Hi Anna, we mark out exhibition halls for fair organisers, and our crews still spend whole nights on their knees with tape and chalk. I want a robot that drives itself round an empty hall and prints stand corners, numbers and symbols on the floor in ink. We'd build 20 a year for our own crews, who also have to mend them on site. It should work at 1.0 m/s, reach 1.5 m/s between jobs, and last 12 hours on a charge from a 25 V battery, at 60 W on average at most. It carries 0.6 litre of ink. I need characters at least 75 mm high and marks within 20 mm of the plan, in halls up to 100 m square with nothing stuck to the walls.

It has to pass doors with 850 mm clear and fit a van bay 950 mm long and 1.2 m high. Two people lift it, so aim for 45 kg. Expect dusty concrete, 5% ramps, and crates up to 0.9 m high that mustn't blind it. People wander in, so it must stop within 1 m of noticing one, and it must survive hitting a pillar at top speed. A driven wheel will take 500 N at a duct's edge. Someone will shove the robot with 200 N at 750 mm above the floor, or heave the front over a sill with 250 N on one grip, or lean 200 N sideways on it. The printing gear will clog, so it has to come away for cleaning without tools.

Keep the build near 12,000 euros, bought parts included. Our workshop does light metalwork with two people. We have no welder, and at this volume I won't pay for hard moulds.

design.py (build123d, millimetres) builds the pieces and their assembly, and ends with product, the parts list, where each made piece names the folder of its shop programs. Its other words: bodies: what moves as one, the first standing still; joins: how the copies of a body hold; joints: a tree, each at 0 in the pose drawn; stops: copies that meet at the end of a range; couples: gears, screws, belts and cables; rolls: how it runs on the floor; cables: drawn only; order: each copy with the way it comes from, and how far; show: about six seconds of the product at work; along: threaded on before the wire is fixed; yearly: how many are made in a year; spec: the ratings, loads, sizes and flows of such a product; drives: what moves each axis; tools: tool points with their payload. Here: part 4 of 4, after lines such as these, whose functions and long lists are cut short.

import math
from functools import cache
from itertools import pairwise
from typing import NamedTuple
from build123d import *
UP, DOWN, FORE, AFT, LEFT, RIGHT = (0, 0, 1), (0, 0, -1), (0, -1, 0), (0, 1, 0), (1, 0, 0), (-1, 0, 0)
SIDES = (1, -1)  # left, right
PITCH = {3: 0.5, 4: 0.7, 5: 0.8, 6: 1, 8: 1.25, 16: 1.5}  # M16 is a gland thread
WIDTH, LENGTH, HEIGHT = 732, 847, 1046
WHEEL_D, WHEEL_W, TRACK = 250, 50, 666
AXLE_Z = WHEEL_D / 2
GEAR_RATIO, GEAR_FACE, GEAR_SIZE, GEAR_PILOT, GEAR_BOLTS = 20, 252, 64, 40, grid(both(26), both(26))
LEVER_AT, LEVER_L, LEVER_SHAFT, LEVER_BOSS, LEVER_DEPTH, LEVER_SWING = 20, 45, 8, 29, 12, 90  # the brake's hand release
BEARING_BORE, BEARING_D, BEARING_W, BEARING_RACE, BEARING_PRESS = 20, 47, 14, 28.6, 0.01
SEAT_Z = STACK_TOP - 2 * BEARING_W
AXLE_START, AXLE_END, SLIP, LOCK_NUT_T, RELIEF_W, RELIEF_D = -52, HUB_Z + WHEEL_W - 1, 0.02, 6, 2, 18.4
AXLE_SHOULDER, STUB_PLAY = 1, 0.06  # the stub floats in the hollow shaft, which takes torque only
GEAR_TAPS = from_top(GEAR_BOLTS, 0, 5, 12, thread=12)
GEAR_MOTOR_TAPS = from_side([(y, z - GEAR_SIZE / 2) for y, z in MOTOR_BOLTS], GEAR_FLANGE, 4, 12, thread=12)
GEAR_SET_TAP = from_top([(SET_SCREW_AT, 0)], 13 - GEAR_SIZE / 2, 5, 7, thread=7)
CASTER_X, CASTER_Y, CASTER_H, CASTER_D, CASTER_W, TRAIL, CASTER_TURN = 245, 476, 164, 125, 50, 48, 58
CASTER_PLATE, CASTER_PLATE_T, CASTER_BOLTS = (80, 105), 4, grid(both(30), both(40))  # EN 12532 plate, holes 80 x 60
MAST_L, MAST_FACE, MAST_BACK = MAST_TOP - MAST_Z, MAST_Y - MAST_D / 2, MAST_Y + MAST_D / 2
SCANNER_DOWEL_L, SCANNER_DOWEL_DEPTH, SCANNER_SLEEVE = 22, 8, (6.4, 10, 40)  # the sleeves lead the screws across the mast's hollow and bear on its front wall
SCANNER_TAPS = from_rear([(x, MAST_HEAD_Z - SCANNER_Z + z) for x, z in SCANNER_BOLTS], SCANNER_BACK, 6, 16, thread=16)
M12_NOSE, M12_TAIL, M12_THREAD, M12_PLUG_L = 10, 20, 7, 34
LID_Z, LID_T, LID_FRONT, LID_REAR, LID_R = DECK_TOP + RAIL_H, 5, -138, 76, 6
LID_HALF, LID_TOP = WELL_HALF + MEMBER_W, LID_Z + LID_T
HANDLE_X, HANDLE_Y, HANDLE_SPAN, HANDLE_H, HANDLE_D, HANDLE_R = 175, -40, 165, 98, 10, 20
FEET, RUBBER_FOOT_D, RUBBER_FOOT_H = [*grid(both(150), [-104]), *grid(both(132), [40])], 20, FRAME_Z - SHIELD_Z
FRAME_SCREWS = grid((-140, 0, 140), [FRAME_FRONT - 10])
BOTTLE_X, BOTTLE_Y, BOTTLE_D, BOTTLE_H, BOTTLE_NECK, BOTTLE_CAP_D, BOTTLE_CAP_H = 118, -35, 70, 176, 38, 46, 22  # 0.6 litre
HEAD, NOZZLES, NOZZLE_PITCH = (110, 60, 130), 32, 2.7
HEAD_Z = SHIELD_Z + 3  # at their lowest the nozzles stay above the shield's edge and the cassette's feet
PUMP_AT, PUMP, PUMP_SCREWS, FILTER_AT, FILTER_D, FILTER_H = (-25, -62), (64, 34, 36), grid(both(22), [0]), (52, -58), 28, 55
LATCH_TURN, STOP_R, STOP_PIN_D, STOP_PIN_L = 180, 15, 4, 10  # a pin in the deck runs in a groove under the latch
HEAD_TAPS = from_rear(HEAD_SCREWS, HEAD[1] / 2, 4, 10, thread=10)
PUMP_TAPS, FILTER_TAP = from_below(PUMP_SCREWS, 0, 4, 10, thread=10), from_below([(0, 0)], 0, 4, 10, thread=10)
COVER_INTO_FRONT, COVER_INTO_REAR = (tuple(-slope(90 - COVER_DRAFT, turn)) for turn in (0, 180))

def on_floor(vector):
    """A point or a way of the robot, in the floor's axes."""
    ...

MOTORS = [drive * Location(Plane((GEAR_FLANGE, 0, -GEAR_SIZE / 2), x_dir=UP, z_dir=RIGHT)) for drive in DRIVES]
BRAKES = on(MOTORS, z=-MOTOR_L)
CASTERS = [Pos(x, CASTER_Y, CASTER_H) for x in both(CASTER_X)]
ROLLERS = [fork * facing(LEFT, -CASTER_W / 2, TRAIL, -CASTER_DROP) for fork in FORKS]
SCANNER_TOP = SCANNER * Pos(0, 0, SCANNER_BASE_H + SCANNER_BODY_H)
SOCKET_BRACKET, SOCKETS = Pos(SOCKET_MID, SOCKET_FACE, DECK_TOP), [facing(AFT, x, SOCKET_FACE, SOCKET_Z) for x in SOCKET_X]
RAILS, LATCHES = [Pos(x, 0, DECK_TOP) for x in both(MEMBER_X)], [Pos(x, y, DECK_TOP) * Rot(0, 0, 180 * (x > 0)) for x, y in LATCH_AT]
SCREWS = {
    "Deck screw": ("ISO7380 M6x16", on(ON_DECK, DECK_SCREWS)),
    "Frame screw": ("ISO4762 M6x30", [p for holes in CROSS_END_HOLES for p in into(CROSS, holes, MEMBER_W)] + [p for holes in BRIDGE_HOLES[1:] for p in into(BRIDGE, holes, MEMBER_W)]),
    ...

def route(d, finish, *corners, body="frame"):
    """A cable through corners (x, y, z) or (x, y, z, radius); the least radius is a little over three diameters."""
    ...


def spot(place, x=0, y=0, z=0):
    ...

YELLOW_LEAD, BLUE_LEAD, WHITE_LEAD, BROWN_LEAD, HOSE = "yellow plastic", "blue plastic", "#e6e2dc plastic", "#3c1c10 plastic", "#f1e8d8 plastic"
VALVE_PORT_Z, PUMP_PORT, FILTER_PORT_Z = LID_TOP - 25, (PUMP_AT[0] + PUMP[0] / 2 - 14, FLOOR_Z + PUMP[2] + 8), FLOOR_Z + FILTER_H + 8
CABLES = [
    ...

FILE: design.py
    route(5, HOSE, (FILTER_AT[0] + 7, FILTER_AT[1], FILTER_PORT_Z), (FILTER_AT[0] + 7, FILTER_AT[1], 115), (74, -10, 148), (74, -10, 186), (40, -10, 186), (40, -10, HEAD_Z + HEAD[2] + 10), body="cassette"),
]


# ================================================================ product
def each(name, *numbers):
    return [f"{name}-{n}" for n in numbers]


def every(name):
    return each(name, *range(1, len(SCREWS[name][1]) + 1))


def half(name, k):
    """The first (1) or the second (2) half of these screws: left and right, front and rear, or below and above."""
    count = len(SCREWS[name][1]) // 2
    return every(name)[(k - 1) * count:k * count]


def put(names, way=UP, travel=60, **more):
    return {"put": names if isinstance(names, list) else [names], "from": on_floor(way), "travel": travel, **more}


def group(name, first, *steps):
    return {"group": name, "steps": [{"put": first if isinstance(first, list) else [first]}, *steps]}


def made(name, material, finish):
    return {name: {"folder": name.lower().replace(" ", "_"), "material": material, "finish": finish}}


def bought(what, finish, grams, material, *tapped, **more):
    threads = [{"male": False, "d": h.d, "pitch": PITCH[h.d], "from": list(p), "to": list(Vector(p) + Vector(h.along) * h.thread)} for h in tapped for p in h.at]
    return {"bought": what, "finish": finish, "grams": grams, "material": material, **({"threads": threads} if threads else {}), **more}


def thread(male, d, pitch, z0, z1):
    return [{"male": male, "d": d, "pitch": pitch, "from": [0, 0, z0], "to": [0, 0, z1]}]


def barrel(d):
    return {"threads": thread(True, d, 1, 0, -13)}


SHEET_ALLOY, BAR_ALLOY, TUBE_ALLOY = "aluminium 5052-H32", "aluminium 6061-T6", "aluminium 6063-T6"
ORANGE, BRIGHT, TREAD_BLUE, PANEL_BLUE = "#f0901e", "#dfe8ee paint", "#1b2a66 plastic", "#24407e paint"
SERVO = "brushless servo motor 24 V 100 W 3000 rpm 0.32 Nm, 60 mm flange, with spring-applied brake 0.64 Nm, its release lever and 1024 line encoder"
GEARBOX = "right-angle planetary gearbox 20:1, 60 mm frame, 14 mm hollow shaft"
WHEEL = "drive wheel 250 x 50, polyurethane on aluminium, keyed bore 20"
CASTER = "swivel caster 125 x 50, double ball race, plate 105 x 80"
LIDAR = "safety-rated 360 degree laser scanner with motor-driven head, 24 V 12 W, 1.5 A at start, Ethernet and two safety outputs"
BEARING, MAIN_SWITCH = "sealed angular contact ball bearing 7204 B, 20 x 47 x 14, matched for light preload", "rotary battery main switch 22 mm with detents, 48 V 40 A"
BEACON, STOP, ROUTER = "warning lamp with LEDs, 24 V 3 W", "emergency stop button 22 mm, 2 NC contacts, 24 V 3 A", "Wi-Fi router with Ethernet switch 12 V 3 W, for DIN rail"

PIECES = {
    **made("Deck", SHEET_ALLOY, "aluminium"), **made("Side member", BAR_ALLOY, "aluminium"), **made("Cross member", BAR_ALLOY, "aluminium"),
    **made("Caster bridge", BAR_ALLOY, "aluminium"), **made("Front beam", TUBE_ALLOY, "aluminium"), **made("Nut bar", BAR_ALLOY, "aluminium"),
    **made("Shield", SHEET_ALLOY, BRIGHT), **made("Drive mount", BAR_ALLOY, "aluminium"), **made("Axle", "steel C45", "blackened steel"),
    **made("Beam gusset", BAR_ALLOY, "aluminium"), **made("Connector bracket", SHEET_ALLOY, "aluminium"),
    **made("Seal cap", BAR_ALLOY, "aluminium"), **made("End washer", "stainless steel 303", "stainless steel"),
    **made("Caster block", BAR_ALLOY, "aluminium"), **made("Caster shim", SHEET_ALLOY, "aluminium"),
    **made("Mast foot", BAR_ALLOY, "aluminium"), **made("Mast", TUBE_ALLOY, f"{ORANGE} paint"), **made("Mast panel", "acrylic", "#dce8f8 plastic"),
    **made("Scanner bracket", BAR_ALLOY, "black paint"), **made("Panel housing", "PA12", PANEL_BLUE), **made("Panel plate", SHEET_ALLOY, PANEL_BLUE),
    **made("Cover", "ABS", f"{ORANGE} plastic"), **made("Cover bracket", SHEET_ALLOY, "aluminium"), **made("Battery tray", SHEET_ALLOY, "aluminium"),
    **made("Battery strap", SHEET_ALLOY, "aluminium"), **made("Strap pad", "foam", "black rubber"), **made("Electronics plate", SHEET_ALLOY, "aluminium"),
    **made("Socket bracket", SHEET_ALLOY, "aluminium"), **made("Cassette rail", BAR_ALLOY, "aluminium"), **made("Locating pin", "stainless steel 303", "stainless steel"),
    **made("Latch", "PA12", "#e6e8cc plastic"), **made("Bottle ring", "PA12", "#e6e8cc plastic"), **made("Cassette plate", BAR_ALLOY, "aluminium"), **made("Cassette frame", SHEET_ALLOY, "aluminium"),
    **made("Cassette post", BAR_ALLOY, "aluminium"), **made("Head bracket", SHEET_ALLOY, "aluminium"), **made("Handle", "stainless steel 304", "stainless steel"),
    **made("Power board", "FR4", "green plastic"), **made("Head board", "FR4", "green plastic"), **made("Lamp board", "FR4", "white plastic"),
    **{name: {"bought": size, "finish": "zinc steel"} for name, (size, _) in SCREWS.items()},

    "Mount dowel": {"bought": "ISO2338 6x16"}, "Foot dowel": {"bought": "ISO2338 6x16"}, "Scanner dowel": {"bought": f"ISO2338 6x{SCANNER_DOWEL_L}"},
    "Stop pin": {"bought": f"ISO2338 {STOP_PIN_D}x{STOP_PIN_L}"}, "Latch washer": {"bought": "ISO7089 M8"}, "Cassette foot": {"bought": f"FOOT {RUBBER_FOOT_D}x{RUBBER_FOOT_H}"},
    "Inner ring": bought(BEARING, "steel", 40, "bearing steel 100Cr6"), "Outer ring": bought(BEARING, "steel", 70, "bearing steel 100Cr6"),
    "Cover nut": {"bought": "CLINCH M5"}, "Clinch nut": {"bought": "CLINCH M4"}, "Standoff": {"bought": "STANDOFF M3x8"}, "Panel insert": {"bought": "INSERT M3x6"},
    "Ring insert": {"bought": "INSERT M4x6"}, "Gland": {"bought": "GLAND M16"}, "Latch nut": {"bought": "ISO4032 M6"},
    "Beam cap": bought("tube end plug 80 x 40", "black plastic", 14, "HDPE"),
    "Mast cap": bought("tube end plug 120 x 40", "black plastic", 20, "HDPE"),
    "Bumper rail": bought("C rail 25 x 10 for a switching edge", "black paint", 195, TUBE_ALLOY),
    "Bumper": bought("safety switching edge 25 x 45, 24 V, 8k2", "#23282e plastic", 495, "rubber EPDM"),
    "Friction washer": bought("sponge rubber washer 20 x 8.2 x 5", "black rubber", 0.4, "foam"), "Lead bush": bought("cable bush 8 x 5 x 45", "black rubber", 2, "TPE"),
    "Deck grommet": bought("grommet 25 x 19", "black rubber", 3, "rubber"), "Mast grommet": bought("slit grommet 22 x 14", "black rubber", 3, "rubber"),
    "Panel grommet": bought("slit grommet 25 x 19", "black rubber", 3, "rubber"), "Foot grommet": bought("slit grommet 25 x 19", "black rubber", 3, "rubber"),
    "Cover seal": bought("self-adhesive lip seal strip 8 x 14", "black rubber", 8, "rubber EPDM"), "Cable tie": bought("cable tie 3.6", "black plastic", 0.3, "PA6"),
    "Mast plug": bought("coded M12 plug, moulded on its lead, 30 V 2 A a pole", "black plastic", 14, "PA6", threads=thread(True, 12, 1, 0, -M12_THREAD)),
    "Mast socket": bought("coded M12 panel socket, 30 V 2 A a pole", "nickel", 16, "brass C360", threads=thread(True, 16, 1, 0, -13) + thread(False, 12, 1, M12_NOSE, M12_NOSE - M12_THREAD - 1)),
    "Lock nut": bought("lock nut KM4 M20x1", "steel", 19, "steel C45", threads=thread(False, BEARING_BORE, 1, 0, LOCK_NUT_T)),
    "Tab washer": bought("tab washer MB4", "steel", 4, "steel DC01"), "Cover washer": bought("large washer DIN 9021 5.3", "zinc steel", 1.4, "steel DC01"),
    "Shaft seal": bought("radial shaft seal DIN 3760 25 x 35 x 7", "black rubber", 5, "rubber NBR"),
    "Gearbox key": bought("parallel key DIN 6885 A 5x5x32", "steel", 6, "steel C45"), "Wheel key": bought("parallel key DIN 6885 A 6x6x36", "steel", 10, "steel C45"),
    "Wheel centre": bought(WHEEL, "#77757c paint", 1000, "aluminium A380"), "Tyre": bought(WHEEL, TREAD_BLUE, 1300, "TPU"),
    "Gearbox": bought(GEARBOX, "dark grey paint", 950, "aluminium A380", GEAR_TAPS, GEAR_MOTOR_TAPS),
    "Gearbox output": bought(GEARBOX, "steel", 330, "case-hardening steel 16MnCr5"), "Gearbox input": bought(GEARBOX, "steel", 130, "case-hardening steel 16MnCr5", GEAR_SET_TAP),
    "Motor": bought(SERVO, "black paint", 620, "aluminium A380"), "Motor rotor": bought(SERVO, "steel", 280, "steel C45"),
    "Brake": bought(SERVO, "steel", 260, "mild steel S235"), "Brake disc": bought(SERVO, "dark grey plastic", 25, "bakelite"),
    "Brake lever": bought(SERVO, "zinc steel", 22, "mild steel S235"),
    "Encoder": bought(SERVO, "black plastic", 60, "PA6-GF30"), "Code disc": bought(SERVO, "stainless steel", 8, "stainless steel 304"),
    "Caster plate": bought(CASTER, "zinc steel", 360, "steel DC01"), "Caster fork": bought(CASTER, "zinc steel", 520, "steel DC01"),
    "Caster centre": bought(CASTER, "#dfe8f2 plastic", 230, "PA6"), "Caster tread": bought(CASTER, TREAD_BLUE, 260, "TPU"), "Caster seal": bought(CASTER, "black plastic", 3, "HDPE"),
    "Scanner": bought(LIDAR, "#3f8ef5 paint", 1550, "aluminium A380", SCANNER_TAPS), "Scanner base": bought(LIDAR, "black paint", 430, "aluminium A380"),
    "Scanner plug": bought(LIDAR, "light grey plastic", 15, "PA6"), "Scanner hood": bought(LIDAR, "black paint", 300, "aluminium A380"),
    "Scanner head": bought(LIDAR, "#3563cf paint", 90, "aluminium A380"), "Scanner case screw": bought(LIDAR, "stainless steel", 1.2, "stainless steel 304"),
    "Scanner sleeve": bought("spacer sleeve 10 x 6.4 x 40", "zinc steel", 15, "free-cutting steel 11SMnPb30"),
    "Warning lamp": bought(BEACON, "black plastic", 50, "PC"), "Lamp lens": bought(BEACON, "#d6d8e6 plastic", 15, "PC"),
    "Lamp spacer": bought("spacer sleeve 6 x 3.2 x 20", "white plastic", 0.5, "PA6"), "Board spacer": bought("spacer sleeve 6 x 3.2 x 8", "white plastic", 0.2, "PA6"),
    "Plate spacer": bought("spacer sleeve 10 x 4.3 x 8", "aluminium", 1.2, BAR_ALLOY),
    "Stop button": bought(STOP, "yellow plastic", 35, "PA6", **barrel(22)), "Stop cap": bought(STOP, "red plastic", 10, "PA6"),
    "Voltmeter": bought("digital voltmeter 22 mm, 6 to 60 V", "black plastic", 18, "PC", **barrel(22)),
    "USB socket": bought("USB A panel socket 22 mm, 5 V", "black plastic", 20, "PA6", **barrel(22)),
    "Panel button": bought("lit push button 16 mm, 24 V 2 A", "stainless steel", 15, "stainless steel 304", **barrel(16)),
    "Cleaning button": bought("push button 16 mm, 24 V 2 A", "stainless steel", 15, "stainless steel 304", **barrel(16)),
    "Main switch": bought(MAIN_SWITCH, "black plastic", 45, "PA6-GF30", **barrel(22)), "Switch knob": bought(MAIN_SWITCH, "red plastic", 8, "PA6-GF30"),
    "Charge socket": bought("keyed charge socket 22 mm, 30 V 8 A", "black plastic", 25, "PA6-GF30", **barrel(22)),
    "Lead socket": bought("keyed round socket 22 mm, 6 poles, 24 V 5 A", "black plastic", 25, "PA6-GF30", **barrel(22)),
    "Lead plug": bought("keyed angled plug with screw terminals, 6 poles, 24 V 5 A", "#4a2410 plastic", 35, "PA6-GF30"),
    "Panel nut": bought("panel nut M22x1", "black plastic", 2, "PA6", threads=thread(False, 22, 1, 0, 4)),
    "Small panel nut": bought("panel nut M16x1", "stainless steel", 4, "stainless steel 304", threads=thread(False, 16, 1, 0, 4)),
    "Battery": bought("lithium-ion battery pack 25 V 32 Ah with BMS protection, 40 A fuse and thermistor", "#20242a plastic", 4500, "ABS"),
    "Motor controller": bought("servo motor controller 12 to 60 V 8 A, 15 A peak, CAN, two-channel STO, separate 24 V logic supply", "#30405a paint", 220, "aluminium A380"),
    "Brake chopper": bought("shunt regulator 31 V 15 A with its resistor, 500 J a stop", "black paint", 170, "aluminium A380"),
    "DIN rail": bought("top-hat rail EN 60715 35 x 7.5", "zinc steel", 55, "steel DC01"),
    "Radio": bought(ROUTER, "light grey plastic", 220, "PC-ABS"), "Antenna": bought(ROUTER, "black plastic", 8, "ABS"),
    "Contactor": bought("contactor 32 A DC with mirror contact, economy coil 24 V 1 W, for DIN rail", "grey plastic", 170, "PA6"),
    "Safety relay": bought("configurable two-channel safety relay 24 V 3 W, SIL 3, with 8k2 edge input, feedback loop and 3 A brake outputs with hold reduction, for DIN rail", "yellow plastic", 300, "PA6"),
    "Stabiliser": bought("DC/DC converter 18 to 75 V in, 24 V 5 A out, for DIN rail", "aluminium", 380, SHEET_ALLOY),
    "Computer": bought("fanless industrial computer 12 V 10 W, 1.2 A peak", "dark grey paint", 700, TUBE_ALLOY),
    "Latch pivot": bought("shoulder screw ISO 7379 8x25 M6", "stainless steel", 17, "stainless steel 304", threads=thread(True, 6, 1, 0, -11)),
    "Print head": bought("drop-on-demand print head, 32 valves, 24 V 25 W", "stainless steel", 1200, "stainless steel 304", HEAD_TAPS),
    "Ink bottle": bought("bottle 0.6 l, filled with ink", "#e8e4d8 plastic", 620, "HDPE", threads=thread(True, BOTTLE_NECK, 3, BOTTLE_H + 11, BOTTLE_H + BOTTLE_CAP_H + 7)),
    "Cleaner bottle": bought("bottle 0.6 l, a third full of cleaning fluid", "#e8e4d8 plastic", 250, "HDPE", threads=thread(True, BOTTLE_NECK, 3, BOTTLE_H + 11, BOTTLE_H + BOTTLE_CAP_H + 7)),
    "Bottle cap": bought("vented bottle cap with dip tube and valved coupling socket", "#d2d0c8 plastic", 22, "PP", threads=thread(False, BOTTLE_NECK, 3, BOTTLE_H + 11, BOTTLE_H + BOTTLE_CAP_H + 7)),
    "Hose coupling": bought("valved elbow coupling with thumb latch, for 5 mm hose", "#d2d0c8 plastic", 4, "acetal (POM)"),
    "Ink pump": bought("diaphragm ink pump 24 V 4 W", "dark grey plastic", 110, "PP", PUMP_TAPS),
    "Ink filter": bought("capsule filter with damper and pressure sensor 5 V", "white plastic", 40, "PP", FILTER_TAP),
    "Cleaning valve": bought("three-way panel valve 16 mm", "#d2d0c8 plastic", 25, "PP", **barrel(16)),
}
PIECES["Axle"]["threads"] = thread(True, BEARING_BORE, 1, AXLE_SHOULDER, SEAT_Z)

BODIES = {"frame": ["Deck-1"], "scanner head": ["Scanner head-1"], "left latch": ["Latch-1"], "right latch": ["Latch-2"], "switch knob": ["Switch knob-1"], "cassette": [
    "Cassette plate-1", "Cassette frame-1", "Head bracket-1", "Print head-1", "Head board-1", "Ink bottle-1", "Cleaner bottle-1", "Ink pump-1", "Ink filter-1",
    "Cleaning valve-1", "Cleaning button-1", "Lead socket-1", "Lead plug-1", "Panel nut-6", *each("Small panel nut", 4, 5), *each("Handle", 1, 2), *each("Bottle cap", 1, 2),
    *each("Clinch nut", 1, 2, 3, 4, 5), *each("Standoff", 1, 2, 3, 4), *each("Cassette post", 1, 2), *every("Post screw"),
    *every("Cassette screw"), *every("Handle screw"), *every("Head screw"), *every("Floor screw"), *every("Head board screw"),
    *every("Pump screw"), *each("Bottle ring", 1, 2), *each("Ring insert", 1, 2, 3, 4), *each("Cassette foot", 1, 2, 3, 4), *each("Hose coupling", 1, 2)]}
JOINS = [
    *([f"Beam cap-{k}", "Front beam-1", "press"] for k in (1, 2)), ["Mast cap-1", "Mast-1", "press"], ["Bumper-1", "Bumper rail-1", "snap"],
    *([f"Deck grommet-{k}", "Deck-1", "snap"] for k in (1, 2)), *([name, "Mast-1", "snap"] for name in ("Mast grommet-1", "Panel grommet-1", *each("Foot grommet", 1, 2))),
    ["Lead bush-1", "Nut bar-1", "snap"], ["Cover seal-1", "Cover-1", "glue"], ["Cable tie-1", "Panel housing-1", "tie"],
    *([f"Cassette foot-{k}", "Cassette frame-1", "glue"] for k in (1, 2, 3, 4)), *([f"Hose coupling-{k}", f"Bottle cap-{k}", "snap"] for k in (1, 2)),
    *([f"Scanner dowel-{k}", "Scanner-1", "press"] for k in (1, 2)), *([f"Stop pin-{k}", "Deck-1", "press"] for k in (1, 2)),
    *([f"Foot dowel-{k}", "Deck-1", "press"] for k in (1, 2)), *([f"Locating pin-{k}", f"Cassette rail-{k}", "press"] for k in (1, 2)),
    # the knurled inserts are melted in
    *([f"Panel insert-{k}", "Panel housing-1", "press"] for k in (1, 2, 3, 4)), *([f"Ring insert-{k}", f"Bottle ring-{(k + 1) // 2}", "press"] for k in (1, 2, 3, 4)),
    *([f"Cover nut-{k}", f"Cover bracket-{k}", "press"] for k in (1, 2, 3, 4)),
    *([f"Clinch nut-{k}", "Cassette frame-1" if k <= len(FRAME_SCREWS) else "Head bracket-1", "press"] for k in (1, 2, 3, 4, 5)),
    *([f"Standoff-{k}", "Cassette frame-1", "press"] for k in (1, 2, 3, 4)),
    ["Lead plug-1", "Lead socket-1", "press"],  # a bayonet ring locks it
    *([unit, "DIN rail-1", "snap"] for unit in ("Radio-1", "Contactor-1", "Contactor-2", "Safety relay-1", "Stabiliser-1")),
    ["Ink bottle-1", "Cassette frame-1", "rests"], ["Cleaner bottle-1", "Cassette frame-1", "rests"], ["Strap pad-1", "Battery strap-1", "glue"],
]
LATCH_JOINTS = ("left latch", "right latch")
STOPS = [{"joint": name, "at": at, "between": [f"Latch-{k}", f"Stop pin-{k}"]} for k, name in enumerate(LATCH_JOINTS, 1) for at in (0, LATCH_TURN)]
JOINTS = [
    {"name": "scanner", "type": "hinge", "on": "frame", "moves": "scanner head", "at": spot(SCANNER_TOP), "axis": UP},
    *({"name": name, "type": "hinge", "on": "frame", "moves": name, "at": spot(LATCHES[k - 1]), "axis": UP, "range": [0, LATCH_TURN], "holds_by": [f"Friction washer-{k}", f"Latch-{k}"]}
      for k, name in enumerate(LATCH_JOINTS, 1)),
    {"name": "main switch", "type": "hinge", "on": "frame", "moves": "switch knob", "at": spot(SOCKETS[0]), "axis": AFT, "range": [0, 90], "holds_by": ["Main switch-1", "Switch knob-1"]},
    # the lead's plug is pulled first, and the lifted cassette is carried away forward
    {"name": "cassette", "type": "slide", "on": "frame", "moves": "cassette", "at": [0, 0, LID_Z], "axis": UP, "range": [0, 200],
     "after": dict.fromkeys(LATCH_JOINTS, LATCH_TURN), "comes_out": True, "holds_by": "hand"},
]
COUPLES, DRIVEN, DRIVE_STEPS = [], [{"joint": "scanner", "by": ["Scanner hood-1", "Scanner head-1"], "rated": 0.02, "peak": 0.05, "speed": 2880}], []
for k, (name, side) in enumerate(zip(("left", "right"), SIDES), 1):
    out, inward, inner, outer = (side, 0, 0), (-side, 0, 0), 2 * k - 1, 2 * k

    def one(*names):
        return [f"{n}-{k}" for n in names]

    BODIES |= {f"{name} wheel": [*one("Axle", "Lock nut", "Gearbox key", "Wheel key", "Wheel centre", "Tyre", "End washer", "Wheel screw", "Tab washer", "Gearbox output"),
                                 *each("Inner ring", inner, outer)],
               f"{name} rotor": one("Motor rotor", "Brake disc", "Code disc", "Gearbox input", "Set screw"),
               f"{name} brake lever": one("Brake lever"), f"{name} fork": one("Caster fork", "Caster seal"), f"{name} caster wheel": one("Caster centre", "Caster tread")}
    JOINS += [*([f"Inner ring-{n}", f"Axle-{k}", "press"] for n in (inner, outer)), [*one("Shaft seal", "Seal cap"), "press"],
              [*one("Caster seal", "Caster fork"), "press"], [*one("Wheel screw", "Axle"), "glue"],  # threadlocker
              *([f"Mount dowel-{n}", "Deck-1", "press"] for n in (inner, outer))]
    JOINTS += [{"name": f"{name} wheel", "type": "hinge", "on": "frame", "moves": f"{name} wheel", "at": [side * TRACK / 2, 0, AXLE_Z], "axis": LEFT},
               {"name": f"{name} rotor", "type": "hinge", "on": "frame", "moves": f"{name} rotor", "at": spot(MOTORS[k - 1]), "axis": AFT},
               {"name": f"{name} brake release", "type": "hinge", "on": "frame", "moves": f"{name} brake lever", "at": spot(BRAKES[k - 1], LEVER_BOSS, 0, -LEVER_AT), "axis": out,
                "range": [0, LEVER_SWING], "holds_by": one("Brake", "Brake lever")},
               {"name": f"{name} swivel", "type": "hinge", "on": "frame", "moves": f"{name} fork", "at": spot(CASTERS[k - 1]), "axis": UP},
               {"name": f"{name} caster wheel", "type": "hinge", "on": f"{name} fork", "moves": f"{name} caster wheel", "at": spot(ROLLERS[k - 1], z=CASTER_W / 2),
                "axis": [math.cos(math.radians(CASTER_TURN)), math.sin(math.radians(CASTER_TURN)), 0]}]
    COUPLES.append({"follows": f"{name} rotor", "drive": f"{name} wheel", "ratio": side * GEAR_RATIO, "between": one("Gearbox input", "Gearbox output"), "unit": True})
    # 0.32 N m x 20 x 0.85 = 5.4 N m; the controller allows twice that; 115 rpm is 1.5 m/s
    DRIVEN.append({"joint": f"{name} wheel", "by": one("Motor", "Motor rotor"), "rated": 5.4, "peak": 10.8, "speed": 690, "brake": True})
    DRIVE_STEPS += [
        group(f"{name} axle", one("Axle"), put(each("Inner ring", outer) + each("Outer ring", outer), inward, 100),
              put(each("Inner ring", inner) + each("Outer ring", inner), inward, 80), put(one("Tab washer"), inward, 70), put(one("Lock nut"), inward, 70), put(one("Gearbox key"), AFT, 15)),
        group(f"{name} seal cap", one("Seal cap"), put(one("Shaft seal"), out, 15)),
        group(f"{name} drive", one("Drive mount"), put(one("Gearbox", "Gearbox output", "Gearbox input"), inward, 20),
              put(half("Gearbox screw", k), out), put(f"@{name} axle", out, 110), put(f"@{name} seal cap", out, 70), put(half("Seal cap screw", k), out, 25),
              put(one("Motor", "Motor rotor", "Brake", "Brake lever", "Brake disc", "Encoder", "Code disc"), AFT, 40), put(half("Motor screw", k), AFT, 140), put(one("Set screw"), out, 35)),
        put(f"@{name} drive", DOWN, 100), put(half("Mount screw", k), UP, 25), put(one("Wheel key"), AFT, 15), put(one("Wheel centre", "Tyre"), out),
        put(one("End washer"), out, 10), put(one("Wheel screw"), out, 30),
        put(one("Caster block"), DOWN, 30), put(half("Block screw", k), UP, 25), put(one("Caster shim"), DOWN, 30),
        put(one("Caster plate", "Caster fork", "Caster seal", "Caster centre", "Caster tread"), DOWN, 30),
        *({"put": [bolt], "path": [[0, 0, -18], on_floor((2 * x, 2 * y, 0))]} for bolt, (x, y) in zip(half("Caster bolt", k), CASTER_BOLTS))]

ORDER = [
    # chassis
    {"put": ["Deck-1"]}, put(each("Mount dowel", 1, 2, 3, 4), DOWN, 20), put(each("Side member", 1, 2), DOWN), put(["Cross member-1", "Caster bridge-1"], DOWN), put(every("Deck screw"), UP, 25),
    put(each("Frame screw", 1, 2, 5), LEFT, 40), put(each("Frame screw", 3, 4, 6), RIGHT, 40), put(each("Deck grommet", 1, 2) + each("Stop pin", 1, 2) + each("Foot dowel", 1, 2), UP, 15),
    *(step for k in (1, 2) for step in (group(f"rail {k}", f"Cassette rail-{k}", put(f"Locating pin-{k}", UP, 20)), put(f"@rail {k}", UP, 30))), put(every("Rail screw"), UP, 30),
    put("Beam gusset-1", LEFT, 100), put("Beam gusset-2", RIGHT, 100), put(half("Gusset screw", 1), LEFT, 25), put(half("Gusset screw", 2), RIGHT, 25),
    put("Front beam-1", FORE), put("Nut bar-1", LEFT, 170), put("Nut bar-2", RIGHT, 170), put(every("Beam screw"), AFT, 25), put("Beam cap-1", LEFT, 20), put("Beam cap-2", RIGHT, 20),
    put("Lead bush-1", AFT, 50), put("Bumper rail-1", FORE, 20), put(every("Bumper screw"), FORE, 20), put("Bumper-1", FORE, 20),
    put("Shield-1", DOWN), put(half("Shield screw", 1), RIGHT, 20), put(half("Shield screw", 2), LEFT, 20),
    # drives and casters
    *DRIVE_STEPS,
    # electrics
    *(step for k in (1, 2, 3, 4) for step in (group(f"bracket {k}", f"Cover bracket-{k}", put(f"Cover nut-{k}", COVER_INTO_FRONT if k < 3 else COVER_INTO_REAR, 10)), put(f"@bracket {k}"))),
    put(every("Bracket screw"), UP, 50), put(each("Motor controller", 1, 2)), put(every("Controller screw"), UP, 30),
    put("Brake chopper-1"), put(every("Chopper screw"), UP, 40),
    group("connectors", "Connector bracket-1", put(each("Mast socket", *range(1, 7)), FORE, 30), put(each("Small panel nut", *range(6, 12)), AFT, 45)),
    put("@connectors"), put(every("Connector bracket screw"), UP, 100),
    group("sockets", "Socket bracket-1", put(["Main switch-1", "Switch knob-1"], AFT, 45), put("Charge socket-1", AFT, 45), put(each("Panel nut", 4, 5), FORE, 45)),
    group("electronics", "Electronics plate-1", put("DIN rail-1"), put(every("DIN rail screw"), UP, 20), put(["Radio-1", "Antenna-1"], UP, 20),
          put([*each("Contactor", 1, 2), "Safety relay-1", "Stabiliser-1"], UP, 20), put("Computer-1"), put(every("Computer screw")),
          put(each("Board spacer", *range(1, 7)), UP, 20), put("Power board-1"), put(every("Power board screw"), UP, 30)),
    put(each("Plate spacer", 1, 2, 3, 4), UP, 20), put("@electronics"), put(every("Plate screw"), UP, 30), put("@sockets"), put(every("Socket bracket screw"), UP, 80),
    put("Battery tray-1"), put("Battery-1"), group("strap", "Battery strap-1", put("Strap pad-1", DOWN, 100)), put("@strap", UP, 100), put(every("Strap screw"), UP, 30),
    # mast
    group("panel face", "Panel plate-1", put(["Stop button-1", "Stop cap-1"], AFT, 45), put(["Voltmeter-1", "USB socket-1", *each("Panel button", 1, 2, 3)], AFT, 45),
          put([*each("Panel nut", 1, 2, 3), *each("Small panel nut", 1, 2, 3)], FORE, 45)),
    group("panel housing", "Panel housing-1", put(each("Panel insert", 1, 2, 3, 4), AFT, 10)),
    group("scanner", ["Scanner-1", "Scanner base-1", "Scanner hood-1", "Scanner head-1", *each("Scanner plug", 1, 2), *each("Scanner case screw", *range(1, 7))],
          put(each("Scanner dowel", 1, 2), AFT, 20), put("Scanner bracket-1", AFT, 20)),
    group("mast", "Mast foot-1", put("Mast-1"), put(every("Mast screw"), AFT, 25), put("Mast grommet-1", FORE, 15), put("Gland-1", RIGHT, 20),
          put(each("Lamp spacer", 1, 2), FORE, 45), put("Lamp board-1", FORE, 30), put(every("Lamp board screw"), FORE, 45), put("Mast panel-1", FORE, 20), put(every("Mast panel screw"), FORE, 15),
          put(["Warning lamp-1", "Lamp lens-1"], LEFT, 20), put(["Warning lamp-2", "Lamp lens-2"], RIGHT, 20), put(half("Warning lamp screw", 1), LEFT, 30), put(half("Warning lamp screw", 2), RIGHT, 30),
          put("@scanner", FORE, 30), put(each("Scanner sleeve", 1, 2, 3, 4), AFT, 45), put(every("Scanner screw"), AFT, 75), put(["Panel grommet-1", *each("Foot grommet", 1, 2)], AFT, 15),
          put("@panel housing", AFT, 30), put(every("Housing screw"), AFT, 120), {"put": ["Cable tie-1"], "in_place": "tied"}, put("@panel face", AFT), put(every("Panel screw"), AFT, 15),
          put("Mast cap-1", UP, 20)),
    put("@mast"), put(every("Foot screw"), UP, 45), put(each("Mast plug", *range(1, 7)), FORE, 20),
    group("cover", "Cover-1", put("Cover seal-1", FORE, 20)),
    put("@cover", UP, 220), *(put(names, -Vector(way), 20) for k, way in ((1, COVER_INTO_FRONT), (2, COVER_INTO_REAR))
                              for names in (each("Cover washer", 2 * k - 1, 2 * k), half("Cover screw", k))),
    # cassette
    group("head", "Head bracket-1", put(each("Clinch nut", 4, 5), UP, 10), put("Print head-1", FORE, 20), put(every("Head screw"), AFT, 30)),
    group("cassette plate", "Cassette plate-1", put(each("Handle", 1, 2), UP, 20), put(every("Handle screw"), DOWN, 20), put(["Cleaning valve-1", "Cleaning button-1", "Lead socket-1"], UP, 45),
          put(["Panel nut-6", *each("Small panel nut", 4, 5)], DOWN, 45)),
    *(group(f"ring {k}", f"Bottle ring-{k}", put(each("Ring insert", 2 * k - 1, 2 * k), DOWN, 10)) for k in (1, 2)),
    group("cassette", "Cassette frame-1", put(each("Clinch nut", 1, 2, 3), DOWN, 10), put(each("Standoff", 1, 2, 3, 4), FORE, 15), put("Head board-1", UP, 140),
          put(every("Head board screw"), AFT, 15), put(["Ink pump-1", "Ink filter-1"], UP, 180), put("@head", UP, 200), put("@ring 1", UP, 180), put("@ring 2", UP, 180),
          put(every("Floor screw") + every("Pump screw") + each("Cassette foot", 1, 2, 3, 4), DOWN, 15),
          put(each("Cassette post", 1, 2), UP, 30), put(half("Post screw", 1), DOWN, 20), put("@cassette plate"), put(every("Cassette screw") + half("Post screw", 2), UP, 20),
          put(["Ink bottle-1", "Cleaner bottle-1"], UP, 180), put(each("Bottle cap", 1, 2), UP, 210), put(each("Hose coupling", 1, 2), UP, 15)),
    put("@cassette", UP, 200), put("Lead plug-1", UP, 20),
    put(each("Friction washer", 1, 2), UP, 20), put(each("Latch", 1, 2), UP, 40), put(each("Latch washer", 1, 2), UP, 20), put(each("Latch pivot", 1, 2), UP, 50), put(each("Latch nut", 1, 2), DOWN, 15),
]

RUN_UP, PRINT_RUN = 300, 600
product = {
    "name": "Floor marking robot",
    "yearly": 20,
    "pieces": PIECES,
    "bodies": BODIES,
    "joins": JOINS,
    "joints": [joint | {"at": on_floor(joint["at"]), "axis": on_floor(joint["axis"])} for joint in JOINTS],
    "stops": STOPS,
    "couples": COUPLES,
    "drives": DRIVEN,
    "tools": [{"on": "Print head-1", "at": [0, 0, HEAD_Z], "payload_kg": 0.6}],  # the payload is the ink, which the bottle carries
    "rolls": {"along": on_floor(FORE), "wheels": [["left wheel", "Tyre-1"], ["right wheel", "Tyre-2"], ["left caster wheel", "Caster tread-1"], ["right caster wheel", "Caster tread-2"]]},
    "cables": CABLES,
    "order": ORDER,
    "show": [{"move": {"left swivel": -CASTER_TURN, "right swivel": -CASTER_TURN, "scanner": 360}, "seconds": 0.8}, {"light": True, "seconds": 0.4},
             {"move": {"roll": RUN_UP, "scanner": 1080}, "seconds": 1.8},
             {"move": {"roll": RUN_UP + PRINT_RUN, "scanner": 2160}, "seconds": 3, "steady": True}],
    "spec": {"size": [LENGTH, WIDTH, HEIGHT], "grams": 45000, "volts": 25, "watts": 60, "run_hours": 12, "loads": [
        {"on": "Tyre-1", "newtons": 500, "way": UP},  # three times its share of the weight, at a duct's edge
        {"on": "Mast-1", "newtons": 200, "way": on_floor(AFT), "at": on_floor((0, MAST_FACE, 750))},  # pushed along by hand
        {"on": "Handle-1", "newtons": 200, "way": on_floor(LEFT), "at": on_floor((HANDLE_X, HANDLE_Y, LID_TOP + HANDLE_H - HANDLE_D / 2))},
        # the front wheels lifted over a sill by the cassette's handles; the whole robot is carried by its beam and deck
        {"on": "Handle-2", "newtons": 250, "way": UP, "at": on_floor((-HANDLE_X, HANDLE_Y, LID_TOP + HANDLE_H - HANDLE_D / 2))},
        {"on": "Bumper-1", "newtons": 4200, "way": on_floor(AFT)}]},  # a collision at top speed: 63 J in the edge's 30 mm, which is 56 kg
}
